**Hand-over after the customer visit: long-slot pop-up toaster**

A kitchenware chain wants a family toaster for sandwich bread and country loaves. They plan 100,000 a year and need a factory cost of no more than 18 euros.

**Bread**
- One load is four sandwich slices, 110 mm wide, or two long slices, 230 mm long. Slices are 100 to 110 mm tall and 12 to 30 mm thick, and a load weighs up to 200 g.
- Thin slices must stand upright, midway between the heat on both sides.
- Darkest toast within 3.5 minutes.
- Toast may hop 25 mm at most. A small slice, 75 mm tall, must come at least 15 mm above the top for picking out.

**Use**
- Lowering the bread takes 25 N at most. People will lean on the control at its lower stop with 50 N; nothing may bend.
- Adjustable browning, plus stop, reheat and defrost, with a light that shows the mode.
- Crumbs come out without tools and without tipping the toaster. Whatever collects them must not slide out when it is carried.

**Place**
- Worktop shelf: 460 mm long, 180 mm deep, 210 mm high, controls included, cord excluded. Mass up to 2.8 kg.
- Steam, crumbs, damp cloths.
- Earthed 230 V socket for a CEE 7/7 plug. A 2 kW kettle shares the 16 A circuit, so 1.6 kW at most.

**Safety**
- IEC 60335-1 and 60335-2-9. Both poles open by at least 3 mm when the bread is up.
- Unplugged, it must not stay down.
- If bread jams, the heat must still go off when time is up.

**Design reasoning**

**Where the machinery can go**

Two long slices end to end are 460 mm of bread, the whole shelf, so the slots lie side by side. Each needs heat on both faces. Four heater cards would do it, but a middle card wound on both sides serves both slots and saves a card and its width. That gives three cards 52 mm apart, with a slot midway between each pair.

The lift, latch, switch and timer need a bay about 55 mm deep. Along one long side it would make the body about 191 mm deep, even if it used up the 20 mm of cooling air there; the shelf allows 180. Under the chamber, the switch leaves alone would raise the top from 183 to about 215 mm, against 210. At one end the bay costs only length, and there is some to spare. The chamber is 274 mm between its walls and the body 386 mm long.

The cost aim decides that both slots share one lift, one latch and one timer. The price is that the user can't toast one slot alone.

For power I go fairly close to the limit, because four slices in 3.5 minutes need it: 380 + 640 + 380 = 1400 W in series, or 1400 / 230 = 6.1 A. The cards are bought, nichrome ribbon on mica.

**Holding a slice that may be 12 or 30 mm thick**

A fixed cage wide enough for 30 mm lets a thin slice lean toward one heater. So each slot gets two wire grids, hinged 42 mm above the counter. Open, they stand 34 mm apart, as wide as the throat above them. They swing 6.5 degrees, and their tops, 121 mm above the hinge, each move 121 x sin 6.5 = 13.7 mm, which leaves about 7 mm. A light spring closes each pair. The carriage's two horns spread them again as it rises, so no second linkage is needed. The racks carry the slice's foot on fingers bent into a V, which centres it.

**One lift for both racks**

A second guide rod would stop the carriage turning, but the racks' roots already pass through the drive wall. I make those slits 1.4 mm wide for the 0.6 mm racks, and one 5 mm rod is enough. The lever arm runs on it in two PTFE-lined bushes 74 mm apart. With 200 g of bread centred 162 mm from the rod, the bread loads each bush with 2 x 162 / 74 = 4.4 N.

The lift spring has 31 coils of 0.9 mm wire, 13 mm across, and a rate of about 0.12 N/mm. Stretched 58 mm at rest it pulls 7 N, and 55 mm lower, 13.6 N. A stiffer spring would eat into the 25 N allowed at the lever.

Small slices have to come up further than the spring should throw them. So the spring pulls a separate slider, which stops under the drive wall's top flange, and the lever arm rests on the slider. By hand the arm rises another 20 mm. A bought one-way air damper on the slider gives 4 N at 0.5 m/s. At that speed toast hops 0.5² / (2 x 9.81) = 13 mm. But without friction, mean pull less weight and damping gives a full load (10.3 - 4 - 4) x 55 / 4 = 32 mm.

**Latch, switch and the jammed slice**

A mechanical catch would hold an unplugged toaster down. A 12 V magnet doesn't. It is rated at 45 N, over three times the spring's pull. Its keeper hangs under the carriage's shelf and is also the lower stop, so a leaning hand presses through the shelf on to the magnet and not through the slider. At 50 N the shelf's root, 29 x 1.5 mm, sees 50 x 19.5 / 10.9 = 90 MPa.

A plastic wedge on the same shelf bends two bronze leaves on to two fixed ones, one pair for each pole. The open gap is 3.8 mm. The wedge pushes the leaves 6.8 mm at 40 mm height. The contacts, at 35 mm, move about 0.81 of that, so they meet after 3.8 / 0.81 = 4.7 mm, and the wedge's last 2.1 mm are overrun for contact force.

If bread jams, these contacts can stay shut. The timer board therefore carries a relay with one contact in each pole, rated 8 A against the heaters' 6.1 A, for the timer to open at time-out whatever the carriage does. Behind it stands a 192 °C thermal fuse, clipped high on the drive wall.

A transformer would isolate the controls, but the cost aim points to a capacitor dropper. Then the low-voltage side is live, and only plastic may reach the fingers. Buttons, rings, dial and potentiometer shaft are plastic, and an insulating nut 5.7 mm high holds the potentiometer's bush in a well behind the dial.

**Skin, chamber and crumbs**

The top gets too hot beside the slots for a cheap plastic, so top and sides are one strip of stainless 430, bent round and closed under the base with eight folded tabs. It is 0.5 mm thick. At 0.8 mm it would weigh about 0.4 kg more and take my estimate of 2.47 kg past the limit. Wrap, chamber and crumb tray are earthed.

Base and end caps are flame-retardant PP with 2 mm walls, injection moulded with draft and cored bosses. The clamp, switch block, wedge and button carrier are glass-filled PBT, which stays stiff when warm. At this volume the sheet parts come from progressive dies, which ask for bend radii of at least one thickness and openings clear of the bends. The chamber's end walls and side shields are galvanised steel for cost; the floor, frame and racks are stainless. Grids are bent wire, resistance welded to their rods.

Crumbs fall through the floor into a tray that slides out of the end opposite the lever. A leaf spring drops behind the tray's side, holds it in, and earths it as it slides.

The main bought parts are the heater cards, magnet, damper, bushes, fuse, relay, zeners, potentiometer, key switches, contacts, cord set and screws.

**Putting it together**

Cord, switch and magnet go on the base. The chamber is built with its grids, carriage and racks, its tabs are folded, and it is screwed to the base and earthed. Then come the fuse, slider, rod, lift spring, damper and timer board. The wrap is fitted with rings, buttons and carrier, lowered over everything, and its tabs are folded. The caps close the ends. Knob, dial, pads and tray come last.

**Against the hand-over note**

- Cost, 18 euros: not costed; the parts have to be priced before tooling. The shared lift, the dropper and the galvanised walls serve it.
- Bread size: met. The tightest places are 34 mm across for 30, about 255 mm along the rack for 230, and about 124 mm from the foot of a 30 mm slice on the lowered rack to the top for 110.
- Thin slices upright: to be tested. The spring pulls both grids of a pair alike, so only their end stops centre the slice's top; a full-height slice of 12 mm can lean about 3 mm there before they act. Below about 85 mm tall, a 12 mm slice passes under the point where the grids would touch it, and may lean. If they brown unevenly, each pair needs a link and more swing.
- Lifting 200 g: to be tested. Bread and moving parts weigh about 4 N together, and friction and the horns take up to 2 N of the spring's 7 N.
- Darkest toast in 3.5 minutes: to be tested; I plan for 170 s from cold.
- Hop of 25 mm: not shown; 13 to 32 mm by the sums above. The damper's force has to be worked out anew, also for one light slice.
- Small slice: met, about 20 mm above the top against 15.
- Lowering force: to be tested; I estimate 19 N.
- Leaning with 50 N: to be tested. The shelf holds, as such steel yields at 140 MPa or more, but the magnet stands on a 2 mm PP base, still without ribs below it.
- Browning, three buttons and mode lights: missed so far. The controls are in place, but the model doesn't have the timer's circuit. The dropper, the browning times and the drive for relay, magnet and lights have to be worked out.
- Crumbs: to be tested; some may stay on the closed parts of the chamber's floor, which then needs wider openings, and the tray's catch is to be tried by carrying.
- Size: met, 417 x 159 x 183 mm over knob, tray handle and buttons, within 460 x 180 x 210.
- Mass: to be weighed; estimate 2.47 kg.
- Power: met, 1400 W of 1600.
- Pole gap: not shown. It is drawn 3.8 mm on both against 3, but one degree of error in each leaf's bend takes 2 x 35 x tan 1 = 1.2 mm. The leaves must be set to a gauge, or the gap widened.
- Unplugged: met, as nothing but the magnet holds the carriage, and 13.6 N of spring lifts about 6 N of weight and friction.
- Jam: missed until the timer's circuit drives the relay, whose two contacts open both poles; then to be tested.
- Earthed socket: met, by a cord set with a CEE 7/7 plug.
- Steam, crumbs and damp cloths: to be tested; nothing is sealed, and the live timer board may need a cover.
- IEC 60335: to be tested.

Some weak spots stay open. The warm PP base may take about 0.9 mm of the switch's 2.1 mm overrun, so it needs ribs under the magnet. The zinc coat and the PP bosses under the chamber need a temperature-rise test; above about 200 °C, aluminised steel must replace the zinc. The fuse can't be rated higher without endangering those bosses, so repeated long rounds at high voltage with one slot empty might open it; a base of glass-filled PBT would allow a higher rating. In a jam the dropper stays on the mains, and its zeners run hot. That one I can't leave, as nobody may be there to pull the plug. The magnet draws 50 mA and the relay 33, so the dropper is to give 100, or 120 at high voltage and with a capacitor at the top of its tolerance. If one zener takes it all, that is 0.12 x 12 = 1.4 W, more than a common 1.3 W type bears. So the two on the timer board are 5 W types, and their leads hold them 3 mm clear of it. Before release they are still to be tried with the carriage held down.

design.py (build123d, millimetres) builds the pieces and their assembly, and ends with product, the parts list, where each made piece names the folder of its shop programs. Its other words: bodies: what moves as one, the first standing still; joins: how the copies of a body hold; joints: a tree, each at 0 in the pose drawn; holds_by: the pair that keeps a setting, or hand, or load; stops: copies that meet at the end of a range; followers: pushed along until they touch; springs: their two ends; cables: drawn only; order: each copy with the way it comes from, and how far; show: about six seconds of the product at work; comes_out: pulls right out; bends: pressed aside as the other moves; limbs: a latch, tab or flap that bends as part of its piece; yearly: how many are made in a year; spec: the ratings, loads, sizes and flows of such a product. Part 1 of 3:

FILE: design.py
"""Four-slice pop-up toaster with two long slots, 230 V, 1400 W."""
from math import cos, pi, radians, sin, tan

from build123d import *


# Wrap and end caps
LENGTH, WIDTH, HEIGHT, CORNER, SKIN = 360, 156, 170, 13, 0.5
BOTTOM = 13  # underside of the wrap, top of the base plate
TOP, MID = BOTTOM + HEIGHT, BOTTOM + HEIGHT / 2
OPENING, WRAP_TABS, WRAP_TAB_W = 122, (-129, -43, 43, 129), 8  # between the wrap's lower edges, and their tabs through the base
SLOT_X, SLOT_Y, SLOT_L, SLOT_W, SLOT_R = -11, 26, 268, 37.5, 5
DISH, SLOT_LIP = 1.2, 3  # depth of the button seats and of the lips round the slots
SEAM_X = LENGTH / 2 + 2 * SKIN
RIM, STEP, CAP_H, LIP = 5, 5.5, 12, 7
PLASTIC, DRAFT, RIB = 2, 1, 1.5
TIE_Y, TIE_Z, TIE_W, NUT_T, STUD_D = 30, 165, 100, 0.5, 4.4  # screws, studs and spring clips between the caps and the wrap's flanges
EARTH_TAB_X = 153
SLIT_W, SLIT_Z = 5, (79, 173)
DIAL_Z, DIAL_D, DIAL_H, RECESS_D, RECESS = 52, 32, 14, 46, 1.2
DIAL_TURN, DIAL_AT, SETTINGS = 300, -50, 6
POT_L, POT_FLAT, POT_FRONT, PANEL = 25, 7, 10, 1.8  # 6 mm D shaft, 4.5 over the flat; the M7 bush is clamped to the cap
BUSH_THREAD, BUSH_PITCH, WELL_D, POT_NUT_H = 7, 0.75, 17, 5.7  # the insulating nut on that bush, and its well
KNOB_Z, KNOB_W, KNOB_H, KNOB_L = 140, 44, 12, 20
KNOB_X = SEAM_X + CAP_H + 1

# Buttons, as (seat, ring, button, LED off the axis); depths count from the wrap's face
BUTTON_X, BUTTON_Z = 156, (124, 92, 62)
LARGE, SMALL = (31, 23, 14, 10), (26.4, 18.5, 11.2, 8.5)
BUTTONS = list(zip(BUTTON_Z, (LARGE, SMALL, SMALL)))
RING_BACK, BUTTON_SEAT, BUTTON_ROOF, KEY_PLAY, TACT_H, TACT_TRAVEL = 5.4, 2.6, 0.4, 0.5, 7, 0.25
BUTTON_SPRING = dict(wire=0.4, outer=6.8, active_coils=3, free_length=8, fitted_length=RING_BACK + BUTTON_ROOF)
KEYS_DEPTH, KEYS_W, KEYS_Z, KEYS_SCREWS, KEYS_PLUG = 13.4, 30, (50, 136), (77, 108), (9.5, 92)
CARRIER_Z, CARRIER_SCREWS, CARRIER_DEPTH, HEEL = (45, 141), (58, 128), 10, 26

# Base and crumb tray
BASE_W, FOOT_X, FOOT_Y, FOOT_D, PAD = 126, 167, 52, 19, 1.5
SCREW_L, PILOT, STIFF_PILOT, CLEAR, BOSS = 9.5, 2.3, 2.55, 3.3, 6.2  # ST2.9 tapping screws in PP and in filled PBT
SHELF_Z, CORE_D = 21.5, 2.2  # top of the bosses for magnet and switch, and the mains wires
CORD_X, CORD_Y, CORD_HOLE, CORD_D, CORD_EARS = 143, 45, 37, 6.8, 9  # the cord's clamp under the base, and the hole for its cores
CRADLE_X, CRADLES, NOTCHES = 131, (-28, -8), (-44.5, -40.5, 35, 39)  # forks and notches that hold the mains wires
TRAY_W, TRAY_H, TRAY_L, TRAY_Z, HANDLE_Y, RAIL_Y = 92, 9, 315, 21.5, 30, 43.5
TRAY_X, HANDLE_Z = -SEAM_X - CAP_H + PLASTIC, TRAY_Z + 5
HANDLE_H, HANDLE_L, GRIP_W = 14, 10, 48  # the tray's pull, and the fingertips' recess under it
CATCH_AT, CATCH_T, CATCH_W, CATCH_RAMP = 14, 0.4, 5, 55  # where the tray's sides begin, and the spring that drops in behind one

# Heating chamber
CHAMBER, WALL, LINER, HALF = 274, 0.8, 0.4, 59
WALL_X = SLOT_X + CHAMBER / 2  # inner face of the drive wall
WALL_Z, FLOOR_Z, FRAME_Z = 31, 35, 179.5
SKIRT_Y, SKIRT, SHIELD_Y, THROAT = 56, 9, 56.5, 34
TAB_W, TAB_LEG, SHIELD_TABS = 5, 3, (75, 135)
SKIRT_TABS = (FLOOR_Z + 5, FRAME_Z - 5)
BEADS, BEAD = (60, 105, 150), (190, 4, 1.9, 1)
MOUNT, MOUNT_Y, EARTH = 10.5, 54.5, (13, 41)  # screws, out from the wall's inner face and across
CARD_Y, MICA, TONGUES, TONGUE_W, LEAD_Z, LEAD_OUT = 2 * SLOT_Y, 0.5, (-120, 0, 120), 14, (50, 160), 7
GRID_Y, PIVOT_Z, CROSS_Z, GRID_TOP, GRID_TURN = 19.5, 42, 138, 163, 6.5
GRID_ROD, GRID_WIRE, WIRES, ROD_END = 2, 1.5, 8, 2.3
FLAT_L, FLAT_OUT, EYE, EYE_D = 4.5, 13, 2.2, 1.2  # flattened end of a cross rod
FUSE_Y, FUSE_Z, FUSE_D, FUSE_L = 55.5, 152, 6, 36  # the thermal fuse, high on the drive wall and behind the carriage's path
P_CLIP_T, P_CLIP_W, P_CLIP_TAIL, FUSE_SCREW_L, COLLAR_H = 0.5, 12, 7, 6.5, 0.8  # its clip, whose screw holds in a collar of the wall
FUSE_X, FUSE_SCREW = WALL_X + WALL + P_CLIP_T + FUSE_D / 2, (FUSE_Y - P_CLIP_TAIL, FUSE_Z)
SPLICE_AT, SPLICE_D, SPLICE_L, SOCKET_H = (148, FUSE_Y, 21), 4.4, 25, 15  # joins the cord's live core to the fuse's lower lead

# Lift; x counts from the drive wall's inner face
STROKE, EXTRA = 55, 20
RACK_Z, RACK_H, RACK_T, FINGERS, FINGER, FINGER_RISE = 107, 12, 0.6, 14, 14.5, 30
ROOT_H, RACK_TAB, RACK_TABS, RACK_SLIT = 24, 7, (-3, 19), 1.4  # a rack's deep root and its two tabs; its slit keeps the carriage from turning
PLATE_X, PLATE_T, PLATE_Z, CAM_Z, CAM_IN = 4, 1.5, 94, (CROSS_Z + 1.5, FRAME_Z - WALL - EXTRA), 11.5
ARM_T, ARM_H, ARM_IN, BARB, BARB_IN, EAR_Z, EAR_W = 2, 8, 12, 0.6, 5, (80, 156), 12
ROD_AT, ROD_D, ROD_Z, GROOVE_D, CLIP_T = (25.5, 8.5), 5, (15, 181), 4, 0.7
BUSH_D, BUSH_FLANGE, BUSH_T = 6, 8.5, 0.5  # PTFE-lined bushes in the lever arm's ears
SPRING_AT, HOOK_Z, HOOK_PITCH, HOOK_D = (ROD_AT[0], 25.2), 75, 7, 4
WEB_Y, SLIDER_W, SLIDER_T, SLIDER_Z = 16, 22, 1.2, EAR_Z[1] - ARM_T - 1.5
DAMPER_AT, DAMPER_D, DAMPER_L, PLUNGER_D = (38, 34.3), 13, 77, 3  # slows the pop-up to about 0.5 m/s
FORK_BACK, FORK_L = 4, 8  # the slider's fork, from the plunger's axis to its back and to its mouth
CROWNS = (HOOK_Z + 0.4, FRAME_Z - WALL - 0.4)
LIFT_SPRING = dict(wire=0.9, outer=13, active_coils=31, free_length=45, fitted_length=CROWNS[1] - CROWNS[0])  # pulls 7 to 14 N
GRID_SPRING = dict(wire=0.2, outer=3, active_coils=30, free_length=10.5, fitted_length=2 * GRID_Y - 1.96 * GRID_ROD)

# Latch, switch and timer
LATCH_X, LATCH_Y, MAGNET_EARS, PEG_Y = 152.5, -14.5, 14, -10
KEEPER_D, KEEPER_T, SLEEVE_D, SLEEVE_L, KEEPER_SCREW_L = 24, 2, 4, 2.4, 13  # the keeper floats on the sleeve, to lie flat on the poles
KEEPER_Z = PLATE_Z - SLEEVE_L
POLE_Z = KEEPER_Z - STROKE
LEAF_Y, LEAF_W, LEAF_T, FIXED_T, LEAF_FOOT, POLES = -38, 6.4, 0.3, 0.6, 11, 7.5
KNEE, TIP_Z, TIP_H, GAP, THROW, RIVET_AT, TAG_AT = 40, 35, 1, 3.8, 6.8, 4.7, 8.9
FIXED_Y = LEAF_Y - LEAF_T - 2 * TIP_H - GAP - FIXED_T
BLOCK_Z, BLOCK_SCREWS = SHELF_Z + PLASTIC, (-33, -49)
BOARD_T, TIMER_X, TIMER_W, TIMER_TOP = 1.6, 172, 88, 75
TIMER_PADS = {"live": (-38.5, -29.5), "neutral": (-29, -29.5), "front card": (-38, 12), "rear card": (39, 19.5),  # from the dial's axis
              "magnet": (20, -35), "keys": (-14, 11)}

UP = (Align.CENTER, Align.CENTER, Align.MIN)
SIDES = (-1, 1)
X, Y, Z = Vector(1, 0, 0), Vector(0, 1, 0), Vector(0, 0, 1)
FEET = [(a * FOOT_X, b * FOOT_Y) for a in SIDES for b in SIDES]
MOUNTS = [(SLOT_X + a * (CHAMBER / 2 + MOUNT), b * MOUNT_Y) for a in SIDES for b in SIDES]
LATCH_SCREWS = [(LATCH_X + s * MAGNET_EARS, LATCH_Y) for s in SIDES] + [(LATCH_X, y) for y in BLOCK_SCREWS]
CORD_SCREWS, DAMPER_FOOT = [(CORD_X + s * CORD_EARS, CORD_Y) for s in SIDES], (WALL_X + DAMPER_AT[0], DAMPER_AT[1])
GRIDS = [(a * SLOT_Y + b * GRID_Y, b) for a in SIDES for b in SIDES]  # y of the rods, and the side of the slot


def flange(at, out, fold, width, length, t, angle=90, r=None):
    """A bend and its flat leg. at is the middle of the edge, on the face that the leg folds toward."""
    r = r or t
    with BuildPart() as leg:
        with BuildSketch(Plane(at, x_dir=out, z_dir=out.cross(fold))):
            with BuildLine():
                inner, outer = CenterArc((0, r), r, -90, angle), CenterArc((0, r), r + t, -90, angle)
                run = (inner % 1) * length
                Polyline(inner @ 1, inner @ 1 + run, outer @ 1 + run, outer @ 1)
                Line(inner @ 0, outer @ 0)
            make_face()
        extrude(amount=width / 2, both=True)
    return leg.part


def tab(at, out, fold, width, t, grip, folded):
    """A tab that passes through a plate of thickness grip and is folded over behind it."""
    stem = grip - t + (0 if folded else pi / 2 * 1.5 * t + TAB_LEG)
    with BuildPart() as lug:
        with Locations(Plane(at, x_dir=out, z_dir=out.cross(fold))):
            Box(stem, t, width, align=(Align.MIN, Align.MAX, Align.CENTER))
        if folded:
            add(flange(Vector(at) + out * stem, out, fold, width, TAB_LEG, t))
    return lug.part


def emboss(plane, length, width, radius, height):
    """The room that an emboss takes: its flat top lies height above the plane, its walls slope 45 degrees."""
    with BuildPart() as form:
        with BuildSketch(plane):
            if length == width:
                Circle(length / 2 + height)
            else:
                RectangleRounded(length + 2 * height, width + 2 * height, radius + height)
        extrude(amount=height, taper=45)
    return form.part


def boss(height, outer=BOSS, hole=PILOT, floor=0.2):
    """A drafted screw boss that stands on z = 0."""
    with BuildPart() as post:
        Cone(outer / 2 + height / 90, outer / 2, height, align=UP)
        with Locations((0, 0, floor)):
            Cone(hole / 2 - height / 100, hole / 2, height - floor, align=UP, mode=Mode.SUBTRACT)
    return post.part


def outline(inset):
    """The section of the housing, so much inside the wrap's face."""
    with BuildSketch() as section:
        with Locations((0, MID)):
            RectangleRounded(WIDTH - 2 * inset, HEIGHT - 2 * inset, CORNER - inset)
    return section.sketch


# ---------------------------------------------------------------- housing
def make_wrap(folded=True):
    with BuildPart() as wrap:
        with BuildSketch(Plane.YZ):
            add(outline(0))
            add(outline(SKIN), mode=Mode.SUBTRACT)
            with Locations((0, BOTTOM)):
                Rectangle(OPENING, 4, mode=Mode.SUBTRACT)
        extrude(amount=SEAM_X, both=True)
        ends = [((s * LENGTH / 2, 0, TOP - SKIN), s * X, -Z, TIE_W, TOP - TIE_Z + 3) for s in SIDES]  # flanges that hold the caps
        ends += [((LENGTH / 2, SKIN - WIDTH / 2, sum(CARRIER_Z) / 2), X, Y, CARRIER_Z[1] - CARRIER_Z[0], HEEL - 2 * SKIN)]  # and the button carrier
        for at, out, fold, width, length in ends:
            with Locations(Plane(at, x_dir=out, z_dir=fold)):
                Box(2, width + 3 * SKIN, 2, align=(Align.MIN, Align.CENTER, Align.CENTER), mode=Mode.SUBTRACT)
            add(flange(at, out, fold, width, length, SKIN))
        for s, hole in zip(SIDES, (CLEAR, STUD_D + 0.8)):
            with BuildSketch(Plane.YZ):
                with Locations((0, TIE_Z)):
                    RectangleRounded(20, 16, 3)  # room for the lever arm
                with Locations((-TIE_Y, TIE_Z), (TIE_Y, TIE_Z)):
                    Circle(hole / 2)
            extrude(amount=s * SEAM_X, mode=Mode.SUBTRACT)
            for x in WRAP_TABS:  # folded under the base, they keep the sides from spreading
                add(flange((x, s * OPENING / 2, BOTTOM), -s * Y, -Z, WRAP_TAB_W, SKIN, SKIN))
                add(tab((x, s * (OPENING / 2 - 2 * SKIN), BOTTOM - 2 * SKIN), -Z, -s * Y, WRAP_TAB_W, SKIN, PLASTIC - 2 * SKIN, folded))
        with Locations(*[Plane((SEAM_X, CARRIER_DEPTH - WIDTH / 2, z), z_dir=X) for z in CARRIER_SCREWS]):
            Cylinder(CLEAR / 2, 2, mode=Mode.SUBTRACT)
        add(flange((EARTH_TAB_X, OPENING / 2, BOTTOM + SKIN), -Y, Z, 4.8, 10, SKIN))  # 4.8 x 0.5 push-on tab for the earth wire
        with BuildSketch(Plane.XY.offset(TOP)):
            with Locations((SLOT_X, -SLOT_Y), (SLOT_X, SLOT_Y)):
                RectangleRounded(SLOT_L, SLOT_W, SLOT_R)
        extrude(amount=-SKIN, mode=Mode.SUBTRACT)
        for y in (-SLOT_Y, SLOT_Y):  # the lips stop short of the slots' corners
            for out, across, along in [(s * X, SLOT_L, SLOT_W) for s in SIDES] + [(s * Y, SLOT_W, SLOT_L) for s in SIDES]:
                add(flange(Vector(SLOT_X, y, TOP - SKIN) - out * across / 2, out, -Z, along - 2 * SLOT_R - 1, SLOT_LIP - 2 * SKIN, SKIN))
        for depth, mode in ((SKIN, Mode.ADD), (0, Mode.SUBTRACT)):
            for z, (seat, *_) in BUTTONS:  # a narrow land parts the three seats
                add(emboss(Plane((BUTTON_X, depth - WIDTH / 2, z), z_dir=Y), seat, seat, 0, DISH), mode=mode)
        with BuildSketch(Plane.XZ.offset(WIDTH / 2)):
            for z, (_, ring, *_) in BUTTONS:
                with Locations((BUTTON_X, z)):
                    Circle(ring / 2 + 0.15)
        extrude(amount=-3, mode=Mode.SUBTRACT)
    return wrap.part


LUG_Z, LUG_H = FOOT_X - SEAM_X, SCREW_L - PLASTIC - 0.2


def cap_body(wall):
    """The stepped body of an end cap, or with a wall the room in it. z points away from the wrap."""
    with BuildPart() as body:
        for inset, height, edge in ((wall * 1.3, RIM - wall, 2.4), (STEP + wall, CAP_H - wall, 1.6)):
            with BuildSketch():
                add(outline(inset))
            extrude(amount=height, taper=1.5 * DRAFT)
            fillet(body.faces().sort_by(Axis.Z)[-1].edges(), 0.6 if wall else edge)
    return body.part


def lug_holes():
    """The pilot holes and pockets that side cores form in a cap's two lugs."""
    with BuildPart() as holes:
        with BuildSketch(Plane((0, BOTTOM - 1, 0), x_dir=X, z_dir=Y)):
            with Locations((-FOOT_Y, 3.5), (FOOT_Y, 3.5)):
                SlotOverall(12, 3, rotation=90)
        extrude(amount=1 + LUG_H - PLASTIC, taper=DRAFT)
        with Locations(*[Plane((s * FOOT_Y, BOTTOM - 1, LUG_Z), z_dir=Y) for s in SIDES]):
            Cylinder(PILOT / 2, 1 + LUG_H, align=UP)
    return holes.part


def cap_shell():
    with BuildPart() as cap:
        extrude(outline(SKIN + 0.15), LIP, dir=-Z, taper=0.6)  # lip that carries the wrap
        extrude(outline(PLASTIC * 1.3), LIP, dir=-Z, taper=-0.6, mode=Mode.SUBTRACT)
        with BuildSketch():
            with Locations((0, MID)):
                Rectangle(OPENING - 6, 2 * HEIGHT)
        extrude(amount=LIP, dir=-Z, taper=-0.6, mode=Mode.SUBTRACT)
        add(cap_body(0) - cap_body(PLASTIC))
        with BuildSketch(Plane.XY.offset(RIM - PLASTIC)):  # lugs for the screws in the feet
            with Locations((-FOOT_Y, BOTTOM + LUG_H), (FOOT_Y, BOTTOM + LUG_H)):
                Rectangle(7, LUG_H + 1, align=(Align.CENTER, Align.MAX))
        extrude(amount=RIM - PLASTIC - LUG_Z + 3.3, dir=-Z, taper=0.6)
        split(bisect_by=Plane((0, BOTTOM, 0), z_dir=Y))
        add(lug_holes(), mode=Mode.SUBTRACT)
    return cap.part


def inside_cap(x, y):
    return Plane((x, y, CAP_H - PLASTIC), x_dir=X, z_dir=-Z)


def dial_well(wall=0):
    """The well behind the dial, in which the potentiometer's nut lies, or with a wall its outside."""
    floor = TIMER_X + BOARD_T + POT_FRONT + PANEL - wall - SEAM_X
    with BuildPart() as well:
        with Locations((0, DIAL_Z, floor)):
            Cone(WELL_D / 2 + wall, WELL_D / 2 + 0.2 + wall, CAP_H - RECESS - floor, align=UP)
    return well.part


def make_control_cap():
    with BuildPart() as cap:
        add(cap_shell())
        with BuildSketch():  # the lip stops at the wrap's side flange
            with Locations((-WIDTH / 2, sum(CARRIER_Z) / 2)):
                Rectangle(10, CARRIER_Z[1] - CARRIER_Z[0] + 3)
        extrude(amount=LIP, dir=-Z, taper=-0.6, mode=Mode.SUBTRACT)
        with Locations(inside_cap(0, DIAL_Z)):
            Cone(RECESS_D / 2 + 1.2, RECESS_D / 2, RECESS - 0.5, align=UP)
        add(dial_well(PANEL))
        add(dial_well(), mode=Mode.SUBTRACT)
        with Locations((0, DIAL_Z, CAP_H - RECESS)):
            Cone(RECESS_D / 2 - 0.8, RECESS_D / 2, RECESS, align=UP, mode=Mode.SUBTRACT)
            Cylinder(3.8, 2 * CAP_H, mode=Mode.SUBTRACT)
            with PolarLocations(DIAL_D / 2 + 3.5, SETTINGS, 90 - DIAL_TURN / 2):
                Box(3, 0.8, 0.6, mode=Mode.SUBTRACT)  # ticks of the six settings
        with BuildSketch(Plane.XY.offset(CAP_H)):
            with Locations((0, sum(SLIT_Z) / 2)):
                SlotOverall(SLIT_Z[1] - SLIT_Z[0], SLIT_W, rotation=90)
        extrude(amount=-PLASTIC, mode=Mode.SUBTRACT)
        with Locations(*[inside_cap(s * TIE_Y, TIE_Z) for s in SIDES]):
            add(boss(CAP_H - PLASTIC + 5, STUD_D - 0.08))  # studs that go into the clips on the wrap's flange
        with BuildSketch(inside_cap(HEEL - 2 - WIDTH / 2, sum(CARRIER_Z) / 2)):  # backs the button carrier's heel
            Rectangle(RIB, CARRIER_SCREWS[1] - CARRIER_SCREWS[0])
        extrude(amount=CAP_H - PLASTIC, taper=0.55)
    return cap.part


def tie_wells():
    """The wells that the two upper screws of the plain cap lie in."""
    with BuildPart() as wells:
        with Locations((-TIE_Y, TIE_Z, PLASTIC + NUT_T), (TIE_Y, TIE_Z, PLASTIC + NUT_T)):
            Cone(3.1, 3.3, CAP_H - PLASTIC - NUT_T, align=UP)
    return wells.part


def make_plain_cap():
    with BuildPart() as cap:
        add(cap_shell())
        with Locations(*[inside_cap(s * TIE_Y, TIE_Z) for s in SIDES]):
            add(boss(CAP_H - PLASTIC - NUT_T, 9.6, CLEAR))
        add(tie_wells(), mode=Mode.SUBTRACT)
        with BuildSketch(Plane.XY.offset(CAP_H)):  # window for the crumb tray
            with Locations((0, TRAY_Z + TRAY_H / 2 + 0.3)):
                RectangleRounded(TRAY_W + 2.4, TRAY_H + 1.6, 0.6)
        extrude(amount=-PLASTIC - 1, mode=Mode.SUBTRACT)
        for s in SIDES:  # ramps that lead the tray's rims down into the window
            with BuildSketch(inside_cap(s * (RAIL_Y + 1), TRAY_Z + TRAY_H + 4.1)):
                Rectangle(RIB, 6)
            with BuildSketch(inside_cap(s * (RAIL_Y + 1), TRAY_Z + TRAY_H + 5.9).offset(5)):
                Rectangle(RIB - 0.2, 2)
            loft()
    return cap.part

def make_base():
    deck, under, guide, start = Plane.XY.offset(BOTTOM), BOTTOM - PLASTIC, TRAY_W / 2 + 0.7, 2 - LENGTH / 2
    with BuildPart() as base:
        with BuildSketch(deck):
            RectangleRounded(LENGTH, BASE_W, 10)
            with Locations((SLOT_X, 0)):
                with GridLocations(12, 0, 21, 1):
                    SlotOverall(44, 4, rotation=90, mode=Mode.SUBTRACT)
                with GridLocations(36, 2 * FOOT_Y + 1, 7, 2):
                    SlotOverall(28, 4, mode=Mode.SUBTRACT)
            with Locations(*[(WALL_X + ROD_AT[0] + s * 9.5, 12) for s in SIDES]):  # cool air rises between the drive wall and the controls
                SlotOverall(30, 4, rotation=90, mode=Mode.SUBTRACT)
            with Locations(*[(x, s * (OPENING - 3 * SKIN) / 2) for x in WRAP_TABS for s in SIDES]):
                Rectangle(WRAP_TAB_W + 3, 3 * SKIN, mode=Mode.SUBTRACT)
            for places, d in (([*FEET, DAMPER_FOOT], CLEAR), (CORD_SCREWS, PILOT), ([(CORD_X, CORD_HOLE)], CORD_D)):
                with Locations(*places):
                    Circle(d / 2, mode=Mode.SUBTRACT)
        extrude(amount=-PLASTIC)
        with Locations(*[(x, y, PAD) for x, y in FEET]):
            Cone(FOOT_D / 2 - 0.4, FOOT_D / 2, under - PAD, align=UP)
            Cone(FOOT_D / 2 - 2.3, FOOT_D / 2 - 2.4, under - PAD, align=UP, mode=Mode.SUBTRACT)
        for y, height, end, length in ((RAIL_Y, TRAY_Z - BOTTOM, WALL_X, WALL_X - start), (OPENING / 2 - 2.6, 5, WALL_X - 5, CHAMBER - 10)):
            with BuildSketch(deck):  # rails under the tray's edges, and ribs inside the wrap's; as thick as the plate, against bowing
                with Locations((end, -y), (end, y)):
                    Rectangle(length, PLASTIC, align=(Align.MAX, Align.CENTER))
            extrude(amount=height, taper=0.6)
        with BuildSketch(Plane.XZ):  # the rails begin with a ramp
            Polygon((start, TRAY_Z - 4), (start + 12, TRAY_Z), (start, TRAY_Z), align=None)
        extrude(amount=guide, both=True, mode=Mode.SUBTRACT)
        with BuildSketch(deck):  # the tray's guides, flared at the mouth
            inside = [(start + 25, guide + 3.5), (start + 38, guide), (WALL_X, guide)]
            Polygon(*inside, *[(x, y + PLASTIC) for x, y in inside[::-1]], align=None)
            mirror(about=Plane.XZ)
        extrude(amount=14, taper=0.6)
        with BuildSketch(deck):  # cross rib between the chassis bosses; the mains wires are pinched in its notches
            with Locations((WALL_X + MOUNT, 0)):
                Rectangle(RIB, 2 * MOUNT_Y - 4.5)
            with Locations(*[(WALL_X + MOUNT, y) for y in NOTCHES], *CORD_SCREWS):
                Rectangle(PILOT + 0.5, CORE_D - 0.2, mode=Mode.SUBTRACT)
        extrude(amount=SHELF_Z - BOTTOM - 0.5, taper=0.6)
        with BuildSketch(deck):  # these forks pinch the neutral wire and, over it, the live one
            with Locations(*[(CRADLE_X + s * (CORE_D - 0.2 + RIB) / 2, y) for s in SIDES for y in CRADLES]):
                Rectangle(RIB, 4)
        extrude(amount=5, taper=0.6)
        with Locations(*[(x, y, BOTTOM) for x, y in MOUNTS]):
            add(boss(WALL_Z - BOTTOM))
        with Locations(*[(x, y, BOTTOM) for x, y in LATCH_SCREWS]):
            add(boss(SHELF_Z - BOTTOM))
        with Locations(*[(x, y, BOTTOM) for x, y in CORD_SCREWS]):
            add(boss(SHELF_Z - BOTTOM, floor=0))
        with Locations((WALL_X + ROD_AT[0], ROD_AT[1], BOTTOM)):
            add(boss(10, ROD_D + 4, ROD_D + 0.3, ROD_Z[0] - BOTTOM))
        with Locations((*SPLICE_AT[:2], BOTTOM)):  # the splice is pushed into this socket, and its core down the slot
            add(boss(SOCKET_H, SPLICE_D + 2 * RIB, SPLICE_D + 0.05, floor=0))
        with BuildSketch(deck):
            with Locations(SPLICE_AT[:2]):
                Rectangle(CORE_D, SPLICE_D, align=(Align.CENTER, Align.MAX))
        extrude(amount=SOCKET_H, taper=-0.6, mode=Mode.SUBTRACT)
        with BuildSketch(deck):  # grooved posts for the timer board
            with Locations(*[(TIMER_X + BOARD_T / 2, s * (TIMER_W / 2 - 0.3)) for s in SIDES]):
                Rectangle(6.2, 5.4)
            with Locations((TIMER_X + BOARD_T / 2, 0)):
                Rectangle(BOARD_T + 0.3, TIMER_W + 0.6, mode=Mode.SUBTRACT)
        extrude(amount=24, taper=0.55)
    return base.part


CLAMP_ENDS = (CORD_HOLE - CORD_Y - CORD_D / 2 - PLASTIC, 13)


def cord_channel():
    """The room for the cord in its clamp, open to the rear."""
    with BuildPart() as channel:
        with BuildSketch():
            with Locations((0, CLAMP_ENDS[0] + PLASTIC)):
                Rectangle(CORD_D + 0.4, CLAMP_ENDS[1] - CLAMP_ENDS[0], align=(Align.CENTER, Align.MIN))
        extrude(amount=CORD_D, dir=-Z, taper=DRAFT)
        fillet(channel.edges().filter_by(Axis.Y).group_by(Axis.Z)[0], 2.5)
    return channel.part


def make_cord_clamp():
    """Screwed under the base: it covers the cores, and its rib squeezes the sheath where the cord runs straight out to the rear."""
    with BuildPart() as clamp:
        with BuildSketch():
            with Locations((0, sum(CLAMP_ENDS) / 2)):
                Rectangle(CORD_D + 0.4 + 2 * PLASTIC, CLAMP_ENDS[1] - CLAMP_ENDS[0])
        extrude(amount=CORD_D + PLASTIC, dir=-Z, taper=DRAFT)
        fillet(clamp.edges().filter_by(Axis.Y).group_by(Axis.Z)[0], 4.5)
        with BuildSketch():
            SlotCenterToCenter(2 * CORD_EARS, 8)
            with Locations((-CORD_EARS, 0), (CORD_EARS, 0)):
                Circle(CLEAR / 2, mode=Mode.SUBTRACT)
        extrude(amount=-PLASTIC)
        add(cord_channel(), mode=Mode.SUBTRACT)
        with Locations((0, 0, -CORD_D)):
            Box(CORD_D, RIB, 1.4, align=UP)
    return clamp.part


def make_foot_pad():
    with BuildPart() as pad:
        Cylinder(FOOT_D / 2 - 0.8, PAD, align=UP)
        fillet(pad.edges().sort_by(Axis.Z)[0], 1)
        with Locations((0, 0, PAD)):  # hollow plug, tight in the foot
            Cone(FOOT_D / 2 - 2, FOOT_D / 2 - 2.15, 5, align=UP)
            Cone(FOOT_D / 2 - 4.4, FOOT_D / 2 - 4.2, 5, align=UP, mode=Mode.SUBTRACT)
    return pad.part


def make_crumb_tray():
    bend, middle, side = 2 * LINER, (CATCH_AT + TRAY_L - 2) / 2, TRAY_L - 2 - CATCH_AT
    with BuildPart() as tray:
        with Locations((TRAY_L / 2, 0)):
            Box(TRAY_L - 2 * bend, TRAY_W - 2 * bend, LINER, align=UP)
        for s in SIDES:
            add(flange((middle, s * (TRAY_W / 2 - bend), LINER), s * Y, Z, side, TRAY_H - 2 * bend, LINER))
            add(flange((middle, s * (TRAY_W / 2 - LINER), TRAY_H - bend), Z, -s * Y, side, 2, LINER))  # turned-in rim: keeps the cut edge from the hand
            add(flange((TRAY_L / 2 + s * (TRAY_L / 2 - bend), 0, LINER), s * X, Z, TRAY_W - 16, TRAY_H - bend, LINER))
        with Locations(*[Plane((0, s * HANDLE_Y, HANDLE_Z - TRAY_Z), z_dir=X) for s in SIDES]):
            Cylinder(CLEAR / 2, 2, mode=Mode.SUBTRACT)
    return tray.part


def make_tray_spring():
    """Lies under a chassis screw, with its heel against the wall. Its nose holds the tray in, and earths it all the way out."""
    arm, knee, heel = TRAY_W / 2 - LINER - MOUNT_Y, TRAY_X + CATCH_AT + 1.9 - MOUNTS[1][0], MOUNT - 2 * WALL - 0.2
    edge, r = arm - CATCH_W / 2, 4 * CATCH_T
    with BuildPart() as spring:
        with BuildSketch():
            Polygon((knee, edge), (heel, edge), (heel, 4.5), (-4, 4.5), (-4, edge + CATCH_W), (knee, edge + CATCH_W), align=None)
            Circle(CLEAR / 2, mode=Mode.SUBTRACT)
        extrude(amount=CATCH_T)
        add(flange((knee, arm, 0), -X, -Z, CATCH_W, 2, CATCH_T, CATCH_RAMP, r))
        nose = spring.edges().filter_by(Axis.Y).sort_by(Axis.X)[0].center()
        add(flange(nose, -X.rotate(Axis.Y, -CATCH_RAMP), Z.rotate(Axis.Y, -CATCH_RAMP), CATCH_W, 5.5, CATCH_T, 90, r))
    return spring.part


def handle_room():
    """The hollow of the tray's pull. It opens downward in the middle, where fingertips hook behind the front wall."""
    with BuildPart() as room:
        with BuildSketch():
            RectangleRounded(TRAY_W + 4, HANDLE_H - 2 * PLASTIC, 2)
        extrude(amount=HANDLE_L - PLASTIC, taper=DRAFT)
        with BuildSketch():
            with Locations((0, 1.5 - HANDLE_H / 2)):
                Rectangle(GRIP_W, 5)
        extrude(amount=HANDLE_L - PLASTIC, taper=5)
    return room.part


def make_tray_handle():
    with BuildPart() as handle:
        with BuildSketch():
            RectangleRounded(TRAY_W + 8, HANDLE_H, 4)
        extrude(amount=HANDLE_L, taper=DRAFT)
        fillet(handle.faces().sort_by(Axis.Z)[-1].edges(), 2)
        add(handle_room(), mode=Mode.SUBTRACT)
        with Locations(*[Plane((s * HANDLE_Y, 0, HANDLE_L - PLASTIC), z_dir=-Z) for s in SIDES]):
            add(boss(HANDLE_L))
        with BuildSketch(Plane.XY.offset(-PLASTIC)):  # a web roofs the recess, and backs the tray's thin end from screw to screw
            with Locations((0, 2)):
                Rectangle(2 * HANDLE_Y, 1.1)
        extrude(amount=HANDLE_L, taper=-0.55)
    return handle.part


# ---------------------------------------------------------------- controls
def knob_window():
    """The window under the knob that the lever arm's barb snaps into."""
    with BuildPart() as window:
        with BuildSketch(Plane((0, -KNOB_H / 2 - 1, BARB_IN + 2.2), x_dir=X, z_dir=Y)):
            Rectangle(ARM_T + 0.6, 4.6)
        extrude(amount=(KNOB_H - ARM_H) / 2 + 1.2, taper=DRAFT)
    return window.part


def make_lever_knob():
    with BuildPart() as knob:
        with BuildSketch():
            RectangleRounded(KNOB_W, KNOB_H, 4.5)
        extrude(amount=KNOB_L, taper=0.6)
        fillet(knob.faces().sort_by(Axis.Z)[-1].edges(), 1.5)
        with BuildSketch():  # cored on both sides of the socket
            with GridLocations((KNOB_W + ARM_T) / 2, 0, 2, 1):
                RectangleRounded((KNOB_W - ARM_T) / 2 - 2 * PLASTIC, KNOB_H - 2 * PLASTIC, 2.5)
        extrude(amount=KNOB_L - PLASTIC, taper=0.6, mode=Mode.SUBTRACT)
        with BuildSketch():  # socket for the lever arm
            Rectangle(ARM_T + 0.16, ARM_H + 0.16)
        extrude(amount=ARM_IN, taper=0.52, mode=Mode.SUBTRACT)
        with BuildSketch():
            Rectangle(ARM_T - 0.6, ARM_H - 0.4)
        extrude(amount=KNOB_L - PLASTIC, taper=0.52, mode=Mode.SUBTRACT)
        add(knob_window(), mode=Mode.SUBTRACT)
    return knob.part


DIAL_X = SEAM_X + CAP_H - RECESS + 1
HUB_Z = TIMER_X + BOARD_T + POT_L - POT_FLAT - DIAL_X


def make_dial():
    with BuildPart() as dial:
        for y, radius, height in ((0, DIAL_D / 2, DIAL_H), (DIAL_D / 2 - 0.7, 2, DIAL_H - 0.3)):  # the grip, and its pointer rib
            with BuildPart() as round_:
                with Locations((0, y)):
                    Cone(radius, radius - height / 60, height, align=UP)
                fillet(round_.edges().sort_by(Axis.Z)[-1], 1)
        Cone(DIAL_D / 2 - PLASTIC, DIAL_D / 2 - PLASTIC - 0.2, DIAL_H - PLASTIC, align=UP, mode=Mode.SUBTRACT)
        with Locations((0, 0, HUB_Z)):
            Cone(4.5, 4.7, DIAL_H - PLASTIC - HUB_Z, align=UP)
        with BuildSketch(Plane.XY.offset(HUB_Z)):  # for the 6 mm D shaft; a spring ring squeezes the slit hub onto it
            Circle(3.01)
            with Locations((0, 1.51)):
                Rectangle(7, 3, align=(Align.CENTER, Align.MIN), mode=Mode.SUBTRACT)
        extrude(amount=POT_FLAT, taper=0.52, mode=Mode.SUBTRACT)
        with BuildSketch(Plane.XY.offset(HUB_Z)):
            Rectangle(12, 1)
        extrude(amount=POT_FLAT - 0.5, taper=DRAFT, mode=Mode.SUBTRACT)
        with Locations((0, -0.7, HUB_Z + POT_FLAT)):
            Cone(2.1, 2, DIAL_H - PLASTIC - HUB_Z - POT_FLAT, align=UP, mode=Mode.SUBTRACT)
        with Locations((0, -DIAL_D / 4, DIAL_H)):
            Box(1, DIAL_D / 2 - 3.5, 0.8, mode=Mode.SUBTRACT)  # index line
    return dial.part


def make_potentiometer_nut(bore=BUSH_THREAD):
    """Insulating. With the dial off, its height and its flange keep 8 mm of creepage between a finger and the potentiometer's live lugs."""
    with BuildPart() as nut:
        Cylinder(WELL_D / 2 - 0.3, PLASTIC, align=UP)
        with BuildSketch(Plane.XY.offset(PLASTIC)):
            RegularPolygon(5, 6, major_radius=False)
        extrude(amount=POT_NUT_H - PLASTIC, taper=0.6)
        Cylinder(bore / 2, POT_NUT_H, align=UP, mode=Mode.SUBTRACT)
    return nut.part


def light_ring(size):
    _, ring, button, _ = size
    bore, edge, seat = button / 2 + 0.2, ring / 2, -DISH - SKIN
    with BuildPart() as lens:
        with BuildSketch(Plane.XZ) as section:
            Polygon((bore, 0.4), (bore, -BUTTON_SEAT), (bore + 1.6, -BUTTON_SEAT), (bore + 1.65, -RING_BACK), (edge + 1.45, -RING_BACK),
                    (edge + 1.5, seat), (edge, seat), (edge - 0.05, 0.4), align=None)
            fillet(section.vertices().group_by(Axis.Y)[-1].sort_by(Axis.X)[-1], 1.4)
            fillet(section.vertices().group_by(Axis.Y)[-1].sort_by(Axis.X)[0], 0.5)
        revolve()
    return lens.part


def push_button(size):
    edge, nest, stem = size[2] / 2, BUTTON_SPRING["outer"] / 2 + 0.15, TACT_H + KEY_PLAY - KEYS_DEPTH
    with BuildPart() as button:
        with BuildSketch(Plane.XZ) as section:
            with BuildLine():
                Polyline((edge - 0.1, 1.8), (edge, -BUTTON_SEAT), (edge + 1.1, -BUTTON_SEAT), (edge + 1.1, -BUTTON_SEAT - 1), (edge - 1.5, -BUTTON_SEAT - 1),
                         (edge - 1.6, -0.4), (nest + 0.05, -0.4), (nest, BUTTON_ROOF), (1.6, BUTTON_ROOF), (1.5, stem), (0, stem), (0, 2.5))
                TangentArc((0, 2.5), (edge - 0.1, 1.8), tangent=(1, 0))
            make_face()
            fillet(section.vertices().filter_by(lambda v: abs(v.Y - 1.8) < 0.01), 0.8)
        revolve()
    return button.part


def make_stop_ring():
    return light_ring(LARGE)


def make_mode_ring():
    return light_ring(SMALL)


def make_stop_button():
    return push_button(LARGE)


def make_mode_button():
    return push_button(SMALL)


CARRIER_X = (-17, SEAM_X - SKIN - BUTTON_X)


def carrier_holes():
    """The pilot holes that side cores form for the two screws through the wrap's flange."""
    with BuildPart() as holes:
        with Locations(*[Plane((CARRIER_X[1] - SCREW_L + SKIN, -z, CARRIER_DEPTH), z_dir=X) for z in CARRIER_SCREWS]):
            Cylinder(STIFF_PILOT / 2, 40, align=UP)
    return holes.part


def make_button_carrier():
    """Origin on the wrap's face under the buttons; z points into the toaster, y down."""
    (x0, x1), (z0, z1) = CARRIER_X, CARRIER_Z
    with BuildPart() as carrier:
        with BuildSketch(Plane.XY.offset(RING_BACK)):
            with Locations(((x0 + x1) / 2, -(z0 + z1) / 2)):
                RectangleRounded(x1 - x0 + 0.08, z1 - z0, 3)
        extrude(amount=HEEL - RING_BACK, taper=0.55)
        with BuildSketch(Plane.XY.offset(HEEL)):
            with Locations(((x0 + x1) / 2 - PLASTIC, -(z0 + z1) / 2)):
                RectangleRounded(x1 - x0 - 0.2, z1 - z0 - 2 * PLASTIC, 0.8)
        extrude(amount=HEEL - RING_BACK - PLASTIC, dir=-Z, taper=0.55, mode=Mode.SUBTRACT)
        with BuildSketch(Plane.XZ):  # the end walls slope down as gussets
            Polygon((x0 - 1, RING_BACK + 4), (x1 - 4, HEEL + 0.5), (x0 - 1, HEEL + 0.5), align=None)
        extrude(amount=z1 + 1, mode=Mode.SUBTRACT)
        with BuildSketch(Plane.XY.offset(RING_BACK + PLASTIC)):  # bosses for the screws through the wrap's flange
            with Locations(*[(x1 - SCREW_L + SKIN, -z) for z in CARRIER_SCREWS]):
                Rectangle(SCREW_L - 1, BOSS, align=(Align.MIN, Align.CENTER))
        extrude(amount=CARRIER_DEPTH + BOSS / 2 - RING_BACK - PLASTIC, taper=DRAFT)
        add(carrier_holes(), mode=Mode.SUBTRACT)
        with Locations(*[(0, -z, RING_BACK + PLASTIC) for z in KEYS_SCREWS]):
            add(boss(KEYS_DEPTH - RING_BACK - PLASTIC, hole=STIFF_PILOT))
        with BuildSketch(Plane.XY.offset(RING_BACK)):
            for z, size in BUTTONS:
                with Locations((0, -z)):
                    Circle(2.5)
                with Locations((-size[3], -z)):
                    Circle(1.8)  # window for the LED
        extrude(amount=PLASTIC, mode=Mode.SUBTRACT)
        with Locations(*[(0, -z, RING_BACK) for z in KEYS_SCREWS]):
            Cylinder(STIFF_PILOT / 2 - 0.06, 3, align=UP, mode=Mode.SUBTRACT)
    return carrier.part


TACT_PINS = [(a * 3.25, b * 2.25) for a in SIDES for b in SIDES]
POT_PINS, POT_LUGS = [(k * 2.5, -7.5) for k in (-1, 0, 1)], [(-4.8, 0), (4.8, 0)]
RELAY_AT, RELAY_PINS = (-27, -10), [(a * 3.75, y) for a in SIDES for y in (-12.5, -7.5, 12.5)]  # places count from the dial's axis
ZENERS, ZENER_PITCH = [(20, 3), (20, 10)], 15


def make_button_board():
    with BuildPart() as board:
        with BuildSketch():
            with Locations((0, sum(KEYS_Z) / 2)):
                Rectangle(KEYS_W, KEYS_Z[1] - KEYS_Z[0])
            with Locations(*[(0, z) for z in KEYS_SCREWS]):
                Circle(1.6, mode=Mode.SUBTRACT)
            with Locations(*[(x, z + y) for z in BUTTON_Z for x, y in TACT_PINS], *[(-size[3], z + s * 1.27) for z, size in BUTTONS for s in SIDES]):
                Circle(0.5, mode=Mode.SUBTRACT)
        extrude(amount=BOARD_T)
    return board.part


def make_timer_board():
    with BuildPart() as board:
        with BuildSketch():
            with Locations((0, (TIMER_TOP + BOTTOM) / 2 - DIAL_Z)):
                Rectangle(TIMER_W, TIMER_TOP - BOTTOM)
            with Locations(*POT_PINS):
                Circle(0.5, mode=Mode.SUBTRACT)
            with Locations(*POT_LUGS):
                SlotOverall(1.8, 1.1, rotation=90, mode=Mode.SUBTRACT)
            with Locations(*[(RELAY_AT[0] + x, RELAY_AT[1] + y) for x, y in RELAY_PINS], *[(x + s * ZENER_PITCH / 2, y) for x, y in ZENERS for s in SIDES]):
                Circle(0.65, mode=Mode.SUBTRACT)
            with Locations(*[TIMER_PADS[wire] for wire in ("live", "neutral", "front card", "rear card")]):
                Circle(0.8, mode=Mode.SUBTRACT)
        extrude(amount=BOARD_T)
    return board.part


# ---------------------------------------------------------------- heating chamber
def grid_swing(angle):
    """How far a grid's cross rod has moved inward, and its height."""
    return (CROSS_Z - PIVOT_Z) * sin(radians(angle)), PIVOT_Z + (CROSS_Z - PIVOT_Z) * cos(radians(angle))


def wall_plate(leads, foot, slit, root=0):
    """What both walls share. x runs across the toaster, y up, z out of the chamber."""
    low, high = WALL_Z + 2 * WALL, FRAME_Z - 2 * WALL
    with BuildPart() as wall:
        with BuildSketch():
            with Locations((0, (low + high) / 2)):
                Rectangle(2 * HALF, high - low)
            with Locations(*leads):
                RectangleRounded(8, 12, 3, mode=Mode.SUBTRACT)
            for s in SIDES:
                with Locations((s * SLOT_Y, RACK_Z - (RACK_H + STROKE - EXTRA - root) / 2)):
                    SlotOverall(RACK_H + STROKE + EXTRA + root + 8, slit, rotation=90, mode=Mode.SUBTRACT)
                with Locations(*[(s * (SKIRT_Y - LINER / 2), z) for z in SKIRT_TABS], *[(s * (SHIELD_Y + LINER / 2), z) for z in SHIELD_TABS]):
                    Rectangle(3 * LINER, TAB_W + 0.6, mode=Mode.SUBTRACT)
            for y, side in GRIDS:
                with Locations((y, PIVOT_Z)):
                    Circle(GRID_ROD / 2 + 0.15, mode=Mode.SUBTRACT)
                ends = [(y - side * inward, z) for inward, z in (grid_swing(-0.7), grid_swing(GRID_TURN - 0.15))]
                SlotCenterPoint((Vector(ends[0]) + Vector(ends[1])) / 2, ends[1], GRID_ROD + 0.5, mode=Mode.SUBTRACT)
        extrude(amount=WALL)
        for s in SIDES:
            add(flange((s * (HALF - foot / 2), low, WALL), -Y, Z, foot, MOUNT + 3, WALL))
            with Locations(Plane((s * MOUNT_Y, WALL_Z, MOUNT), z_dir=Y)):
                Cylinder(CLEAR / 2, 2, mode=Mode.SUBTRACT)
    return wall.part


def make_end_wall():
    return wall_plate([(CARD_Y, LEAD_Z[0]), (0, LEAD_Z[0]), (0, LEAD_Z[1]), (-CARD_Y, LEAD_Z[1])], 2 * (HALF - MOUNT_Y), 3)

def make_drive_wall():
    inner, tip = EARTH[1] - 6, MOUNT + 3 + 2 * WALL
    with BuildPart() as wall:
        add(wall_plate([(-CARD_Y, LEAD_Z[1]), (CARD_Y, LEAD_Z[0])], HALF - inner, RACK_SLIT, ROOT_H))
        with BuildSketch(Plane.XZ.offset(-WALL_Z)):  # keeps the front foot clear of the live leaves
            Polygon((-inner, 3), (-inner, tip), (2.5 - MOUNT_Y, tip), align=None)
        extrude(amount=2, both=True, mode=Mode.SUBTRACT)
        add(flange((0, FRAME_Z - 2 * WALL, WALL), Y, Z, 2 * CARD_Y - 6, ROD_AT[0] + SLIDER_W / 2, WALL))  # holds the rod and the lift spring, and stops the carriage
        add(flange((EARTH[1], WALL_Z + 2 * WALL, WALL), -Y, Z, 12, EARTH[0] + 4, WALL))  # earth lug
        eyes = [((SPRING_AT[0] + s * HOOK_PITCH / 2, SPRING_AT[1]), FRAME_Z, HOOK_D) for s in SIDES]  # the spring's hook hangs on the bridge between them
        for (out, across), z, d in ((ROD_AT, FRAME_Z, ROD_D + 0.2), (EARTH, WALL_Z, 4.3), *eyes):
            with Locations(Plane((across, z, out), z_dir=Y)):
                Cylinder(d / 2, 2, mode=Mode.SUBTRACT)
        with Locations((*FUSE_SCREW, -COLLAR_H)):  # drawn collar for the fuse clip's screw
            Cylinder((PILOT + WALL) / 2, COLLAR_H, align=UP)
            Cylinder(PILOT / 2, COLLAR_H + WALL, align=UP, mode=Mode.SUBTRACT)
    return wall.part


def liner_plate(folded):
    """What floor and top frame share: a plate with slots for the cards, and two skirts with tabs."""
    flat = SKIRT_Y - 2 * LINER
    with BuildPart() as plate:
        with BuildSketch():
            Rectangle(CHAMBER, 2 * flat)
            with Locations(*[(x, y) for x in TONGUES for y in (-CARD_Y, 0, CARD_Y)]):
                Rectangle(TONGUE_W + 0.8, MICA + 0.5, mode=Mode.SUBTRACT)
        extrude(amount=LINER)
        for s in SIDES:
            add(flange((0, s * flat, LINER), s * Y, Z, CHAMBER, SKIRT - 2 * LINER, LINER))
            for end in SIDES:
                add(tab((end * CHAMBER / 2, s * (SKIRT_Y - LINER), SKIRT_TABS[0] - FLOOR_Z), end * X, -s * Y, TAB_W, LINER, WALL, folded))
    return plate.part


def make_floor(folded=True):
    with BuildPart() as floor:
        add(liner_plate(folded))
        with BuildSketch():  # crumbs fall through
            with GridLocations(44, 2 * SLOT_Y, 6, 2):
                RectangleRounded(38, 26, 4)
        extrude(amount=LINER, mode=Mode.SUBTRACT)
    return floor.part


def make_top_frame(folded=True):
    """Lies upside down over the chamber; its lips line the two slots."""
    length, width, lip, end = SLOT_L - 2, THROAT + 4 * LINER, 14, 8
    with BuildPart() as frame:
        add(liner_plate(folded))
        for y in (-SLOT_Y, SLOT_Y):
            with Locations((0, y)):
                Box(length, width, LINER, align=UP, mode=Mode.SUBTRACT)
            for s in SIDES:
                add(flange(((end + 2) / 2, y + s * width / 2, LINER), -s * Y, Z, length - end - 4, lip, LINER))
            add(flange((-length / 2, y, LINER), X, Z, width - 2, end, LINER))
    return frame.part


def make_side_shield(folded=True):
    with BuildPart() as shield:
        with Locations((0, (FLOOR_Z + FRAME_Z) / 2)):
            Box(CHAMBER, FRAME_Z - FLOOR_Z, LINER, align=UP)
        for z in BEADS:
            add(emboss(Plane((0, z, LINER)), *BEAD))
            add(emboss(Plane((0, z, 0)), *BEAD), mode=Mode.SUBTRACT)
        for end in SIDES:
            for z in SHIELD_TABS:
                add(tab((end * CHAMBER / 2, z, 0), end * X, -Z, TAB_W, LINER, WALL, folded))
    return shield.part


REACH, STRIP_T = CHAMBER / 2 - 9, 0.9  # ends of a heater's rows, and its terminal strips
OUTER_WINDING, INNER_WINDING = (11, [-1]), (10, SIDES)  # rows and wound faces


def heater_terminals(rows):
    """Two strips, each folded round the card's edge and riveted through it."""
    start, end = REACH - 2, CHAMBER / 2 + LEAD_OUT
    ends = list(zip((-1, (-1) ** (rows - 1)), LEAD_Z))
    with BuildPart() as strips:
        with Locations(*[(s * (start + end) / 2, z) for s, z in ends]):
            Box(end - start, 4.8, STRIP_T)
        Box(CHAMBER - 2, 2 * FRAME_Z, MICA, mode=Mode.SUBTRACT)
        with Locations(*[(s * (REACH + 3), z) for s, z in ends]):
            Cylinder(1.2, STRIP_T)
    return strips.part


def heater_ribbon(rows, faces):
    """The winding of a bought heater card."""
    pitch = (LEAD_Z[1] - LEAD_Z[0]) / (rows - 1)
    with BuildPart() as ribbon:
        for s in faces:
            with BuildSketch(Plane.XY.offset(s * MICA / 2)):
                with Locations(*[(0, LEAD_Z[0] + k * pitch) for k in range(rows)]):
                    Rectangle(2 * REACH + 1, 1)
            extrude(amount=0.2, dir=s * Z)
        with Locations(*[((-1) ** k * REACH, LEAD_Z[0] + (k + 0.5) * pitch) for k in range(rows - 1)]):
            Box(1, pitch, STRIP_T)
        add(heater_terminals(rows), mode=Mode.SUBTRACT)
    return ribbon.part


def heater_mica(rows, faces):
    with BuildPart() as card:
        with BuildSketch():
            with Locations((0, FLOOR_Z + LINER)):
                Rectangle(CHAMBER - 2, FRAME_Z - FLOOR_Z - 2 * LINER - 0.8, align=(Align.CENTER, Align.MIN))
            with Locations(*[(x, (FLOOR_Z + FRAME_Z) / 2) for x in TONGUES]):
                Rectangle(TONGUE_W, FRAME_Z - FLOOR_Z + 3)
        extrude(amount=MICA / 2, both=True)
        for s in faces:  # strips that hold the winding down
            with Locations((0, sum(LEAD_Z) / 2, s * (MICA / 2 + 0.3))):
                with GridLocations(58, 0, 4, 1):
                    Box(8, LEAD_Z[1] - LEAD_Z[0] + 10, 0.6)
        add([heater_ribbon(rows, faces), heater_terminals(rows)], mode=Mode.SUBTRACT)
    return card.part


def make_outer_card():
    return heater_mica(*OUTER_WINDING)


def make_outer_element():
    return heater_ribbon(*OUTER_WINDING)


def make_outer_terminals():
    return heater_terminals(OUTER_WINDING[0])


def make_inner_card():
    return heater_mica(*INNER_WINDING)


def make_inner_element():
    return heater_ribbon(*INNER_WINDING)


def make_inner_terminals():
    return heater_terminals(INNER_WINDING[0])


WIRE_Z, WIRE_R, WIRE_PITCH = PIVOT_Z - 4.5, 3, (CHAMBER - 2 * GRID_WIRE) / (WIRES - 1)
WIRE_H, PIVOT_L, CROSS_L = GRID_TOP - WIRE_Z, CHAMBER + 2 * ROD_END, CHAMBER + ROD_END + FLAT_OUT


def make_grid_wire():
    """One wire that runs up and down to form all the uprights of a grid."""
    corners = [(k * WIRE_PITCH, z) for k in range(WIRES) for z in (0, WIRE_H)[::(-1) ** k]]
    with BuildPart() as wire:
        with BuildLine(Plane.XZ) as path:
            FilletPolyline(*corners, radius=WIRE_R)
        with BuildSketch():
            Circle(GRID_WIRE / 2)
        sweep(path=path.wire())
    return wire.part


def make_pivot_rod():
    with BuildPart() as rod:
        Cylinder(GRID_ROD / 2, PIVOT_L, align=UP)
    return rod.part


def make_cross_rod():
    flat = CROSS_L - FLAT_L
    with BuildPart() as rod:
        Cylinder(GRID_ROD / 2, flat - 1.2 * GRID_ROD, align=UP)
        with BuildSketch(Plane.XY.offset(flat - 1.2 * GRID_ROD)):
            Circle(GRID_ROD / 2)
        with BuildSketch(Plane.XY.offset(flat)):
            Rectangle(1.96 * GRID_ROD, 0.4 * GRID_ROD)
        loft()
        with Locations((0, 0, flat)):
            Box(1.96 * GRID_ROD, 0.4 * GRID_ROD, FLAT_L, align=UP)
        with Locations(Plane((0, 0, CROSS_L - EYE), z_dir=Y)):
            Cylinder(EYE_D / 2, GRID_ROD, mode=Mode.SUBTRACT)  # the grid spring hooks in here
    return rod.part


# ---------------------------------------------------------------- lift
def make_bread_rack(folded=True):
    """Origin at the drive wall's inner face. The fingers form a V, which leads a slice's foot to the middle."""
    tail, bend = -CHAMBER - 4, 2 * RACK_T
    with BuildPart() as rack:
        with BuildSketch(Plane.XZ):
            Polygon((tail, -RACK_H), (PLATE_X, -RACK_H), (PLATE_X, ROOT_H), (-2, ROOT_H), (-14, -bend), (tail, -bend), align=None)
        extrude(amount=RACK_T / 2, both=True)
        for k in range(1, FINGERS):
            s = (-1) ** k
            add(flange((-(k + 0.5) * CHAMBER / FINGERS, s * RACK_T / 2, -bend), Z, s * Y, 8, FINGER - bend, RACK_T, 90 - FINGER_RISE))
        for z in RACK_TABS:
            add(tab((PLATE_X, RACK_T / 2, z), X, Y, RACK_TAB, RACK_T, PLATE_T, folded))
    return rack.part


def make_carriage():
    """x runs across the toaster, y up, z away from the drive wall. The two horns spread the grids as it rises."""
    horn, low = GRID_Y - GRID_ROD / 2, PLATE_Z + 2 * PLATE_T
    flank = [(horn, low), (horn, CAM_Z[0]), (horn - 4, CAM_Z[0] + 10), (horn - CAM_IN, CAM_Z[1])]  # steeper where the grid spring pulls hardest
    with BuildPart() as carriage:
        with BuildSketch(Plane.XY.offset(PLATE_X)) as plate:
            for y in (-SLOT_Y, SLOT_Y):
                Polygon(*[(y + s * half, z) for s in (1, -1) for half, z in flank[::s]], align=None)
            with Locations((0, low)):
                Rectangle(2 * SLOT_Y, CROSS_Z - EXTRA - 2.5 - low, align=(Align.CENTER, Align.MIN))
            with Locations((1, EAR_Z[0] + 4)):
                Rectangle(18, low - EAR_Z[0], align=(Align.MIN, Align.MIN))
            fillet(plate.vertices().filter_by(lambda v: v.Y > low + 1 or v.Y < low - 1), 1.5)
            with Locations(*[(s * SLOT_Y - RACK_T / 2 - 0.1, RACK_Z + z) for s in SIDES for z in RACK_TABS]):  # a tab's back lies against the side of its slot
                Rectangle(PLATE_T, RACK_TAB + 0.3, align=(Align.MIN, Align.CENTER), mode=Mode.SUBTRACT)
        extrude(amount=PLATE_T)
        add(flange((LATCH_Y - 2, low, PLATE_X + PLATE_T), -Y, Z, 29, LATCH_X - WALL_X + 12 - PLATE_X - 2 * PLATE_T, PLATE_T))
        with Locations(*[Plane((LATCH_Y + y, PLATE_Z, LATCH_X - WALL_X), z_dir=Y) for y in (0, PEG_Y)]):
            Cylinder(1.55, 4, mode=Mode.SUBTRACT)
    return carriage.part


def make_lever_arm():
    bend, back, root = 2 * ARM_T, PLATE_X + PLATE_T + 2 * ARM_T, KNOB_X - WALL_X
    low, high, x0, x1 = EAR_Z[0] + bend, EAR_Z[1] - bend, ROD_AT[0] - EAR_W / 2, ROD_AT[0] + EAR_W / 2
    under, over, tip, barb = KNOB_Z - ARM_H / 2, KNOB_Z + ARM_H / 2, root + ARM_IN, root + BARB_IN
    with BuildPart() as arm:
        with BuildSketch(Plane.XZ):
            Polygon((back, low), (x1 + 2, low), (x1 + 2, KNOB_Z - 23), (TIMER_X - WALL_X - 2, TIMER_TOP + STROKE + 1.5), (root - 4, under),
                    (barb, under), (barb, under - BARB), (barb + 1, under - BARB), (barb + 4, under), (tip - 1, under), (tip, under + 1), (tip, over - 1), (tip - 1, over),
                    (root - 4, over), (x1 + 16, high), (x0 - 2, high), (x0 - 2, low + 34), (back, low + 29), align=None)
        extrude(amount=ARM_T / 2, both=True)
        add(flange((back, ARM_T / 2, low + 14.5), -X, Y, 25, 14, ARM_T))  # spot welded to the carriage
        for z, out, end in ((low, -Z, WEB_Y + SLIDER_T + 0.6), (high, Z, WEB_Y - 1.2)):  # the lower ear rests in the slider's window
            add(flange((ROD_AT[0], ARM_T / 2, z), out, Y, EAR_W, end - 1.5 * ARM_T, ARM_T))
        with Locations((*ROD_AT, EAR_Z[0])):
            Cylinder(BUSH_D / 2, EAR_Z[1] - EAR_Z[0], align=UP, mode=Mode.SUBTRACT)
    return arm.part
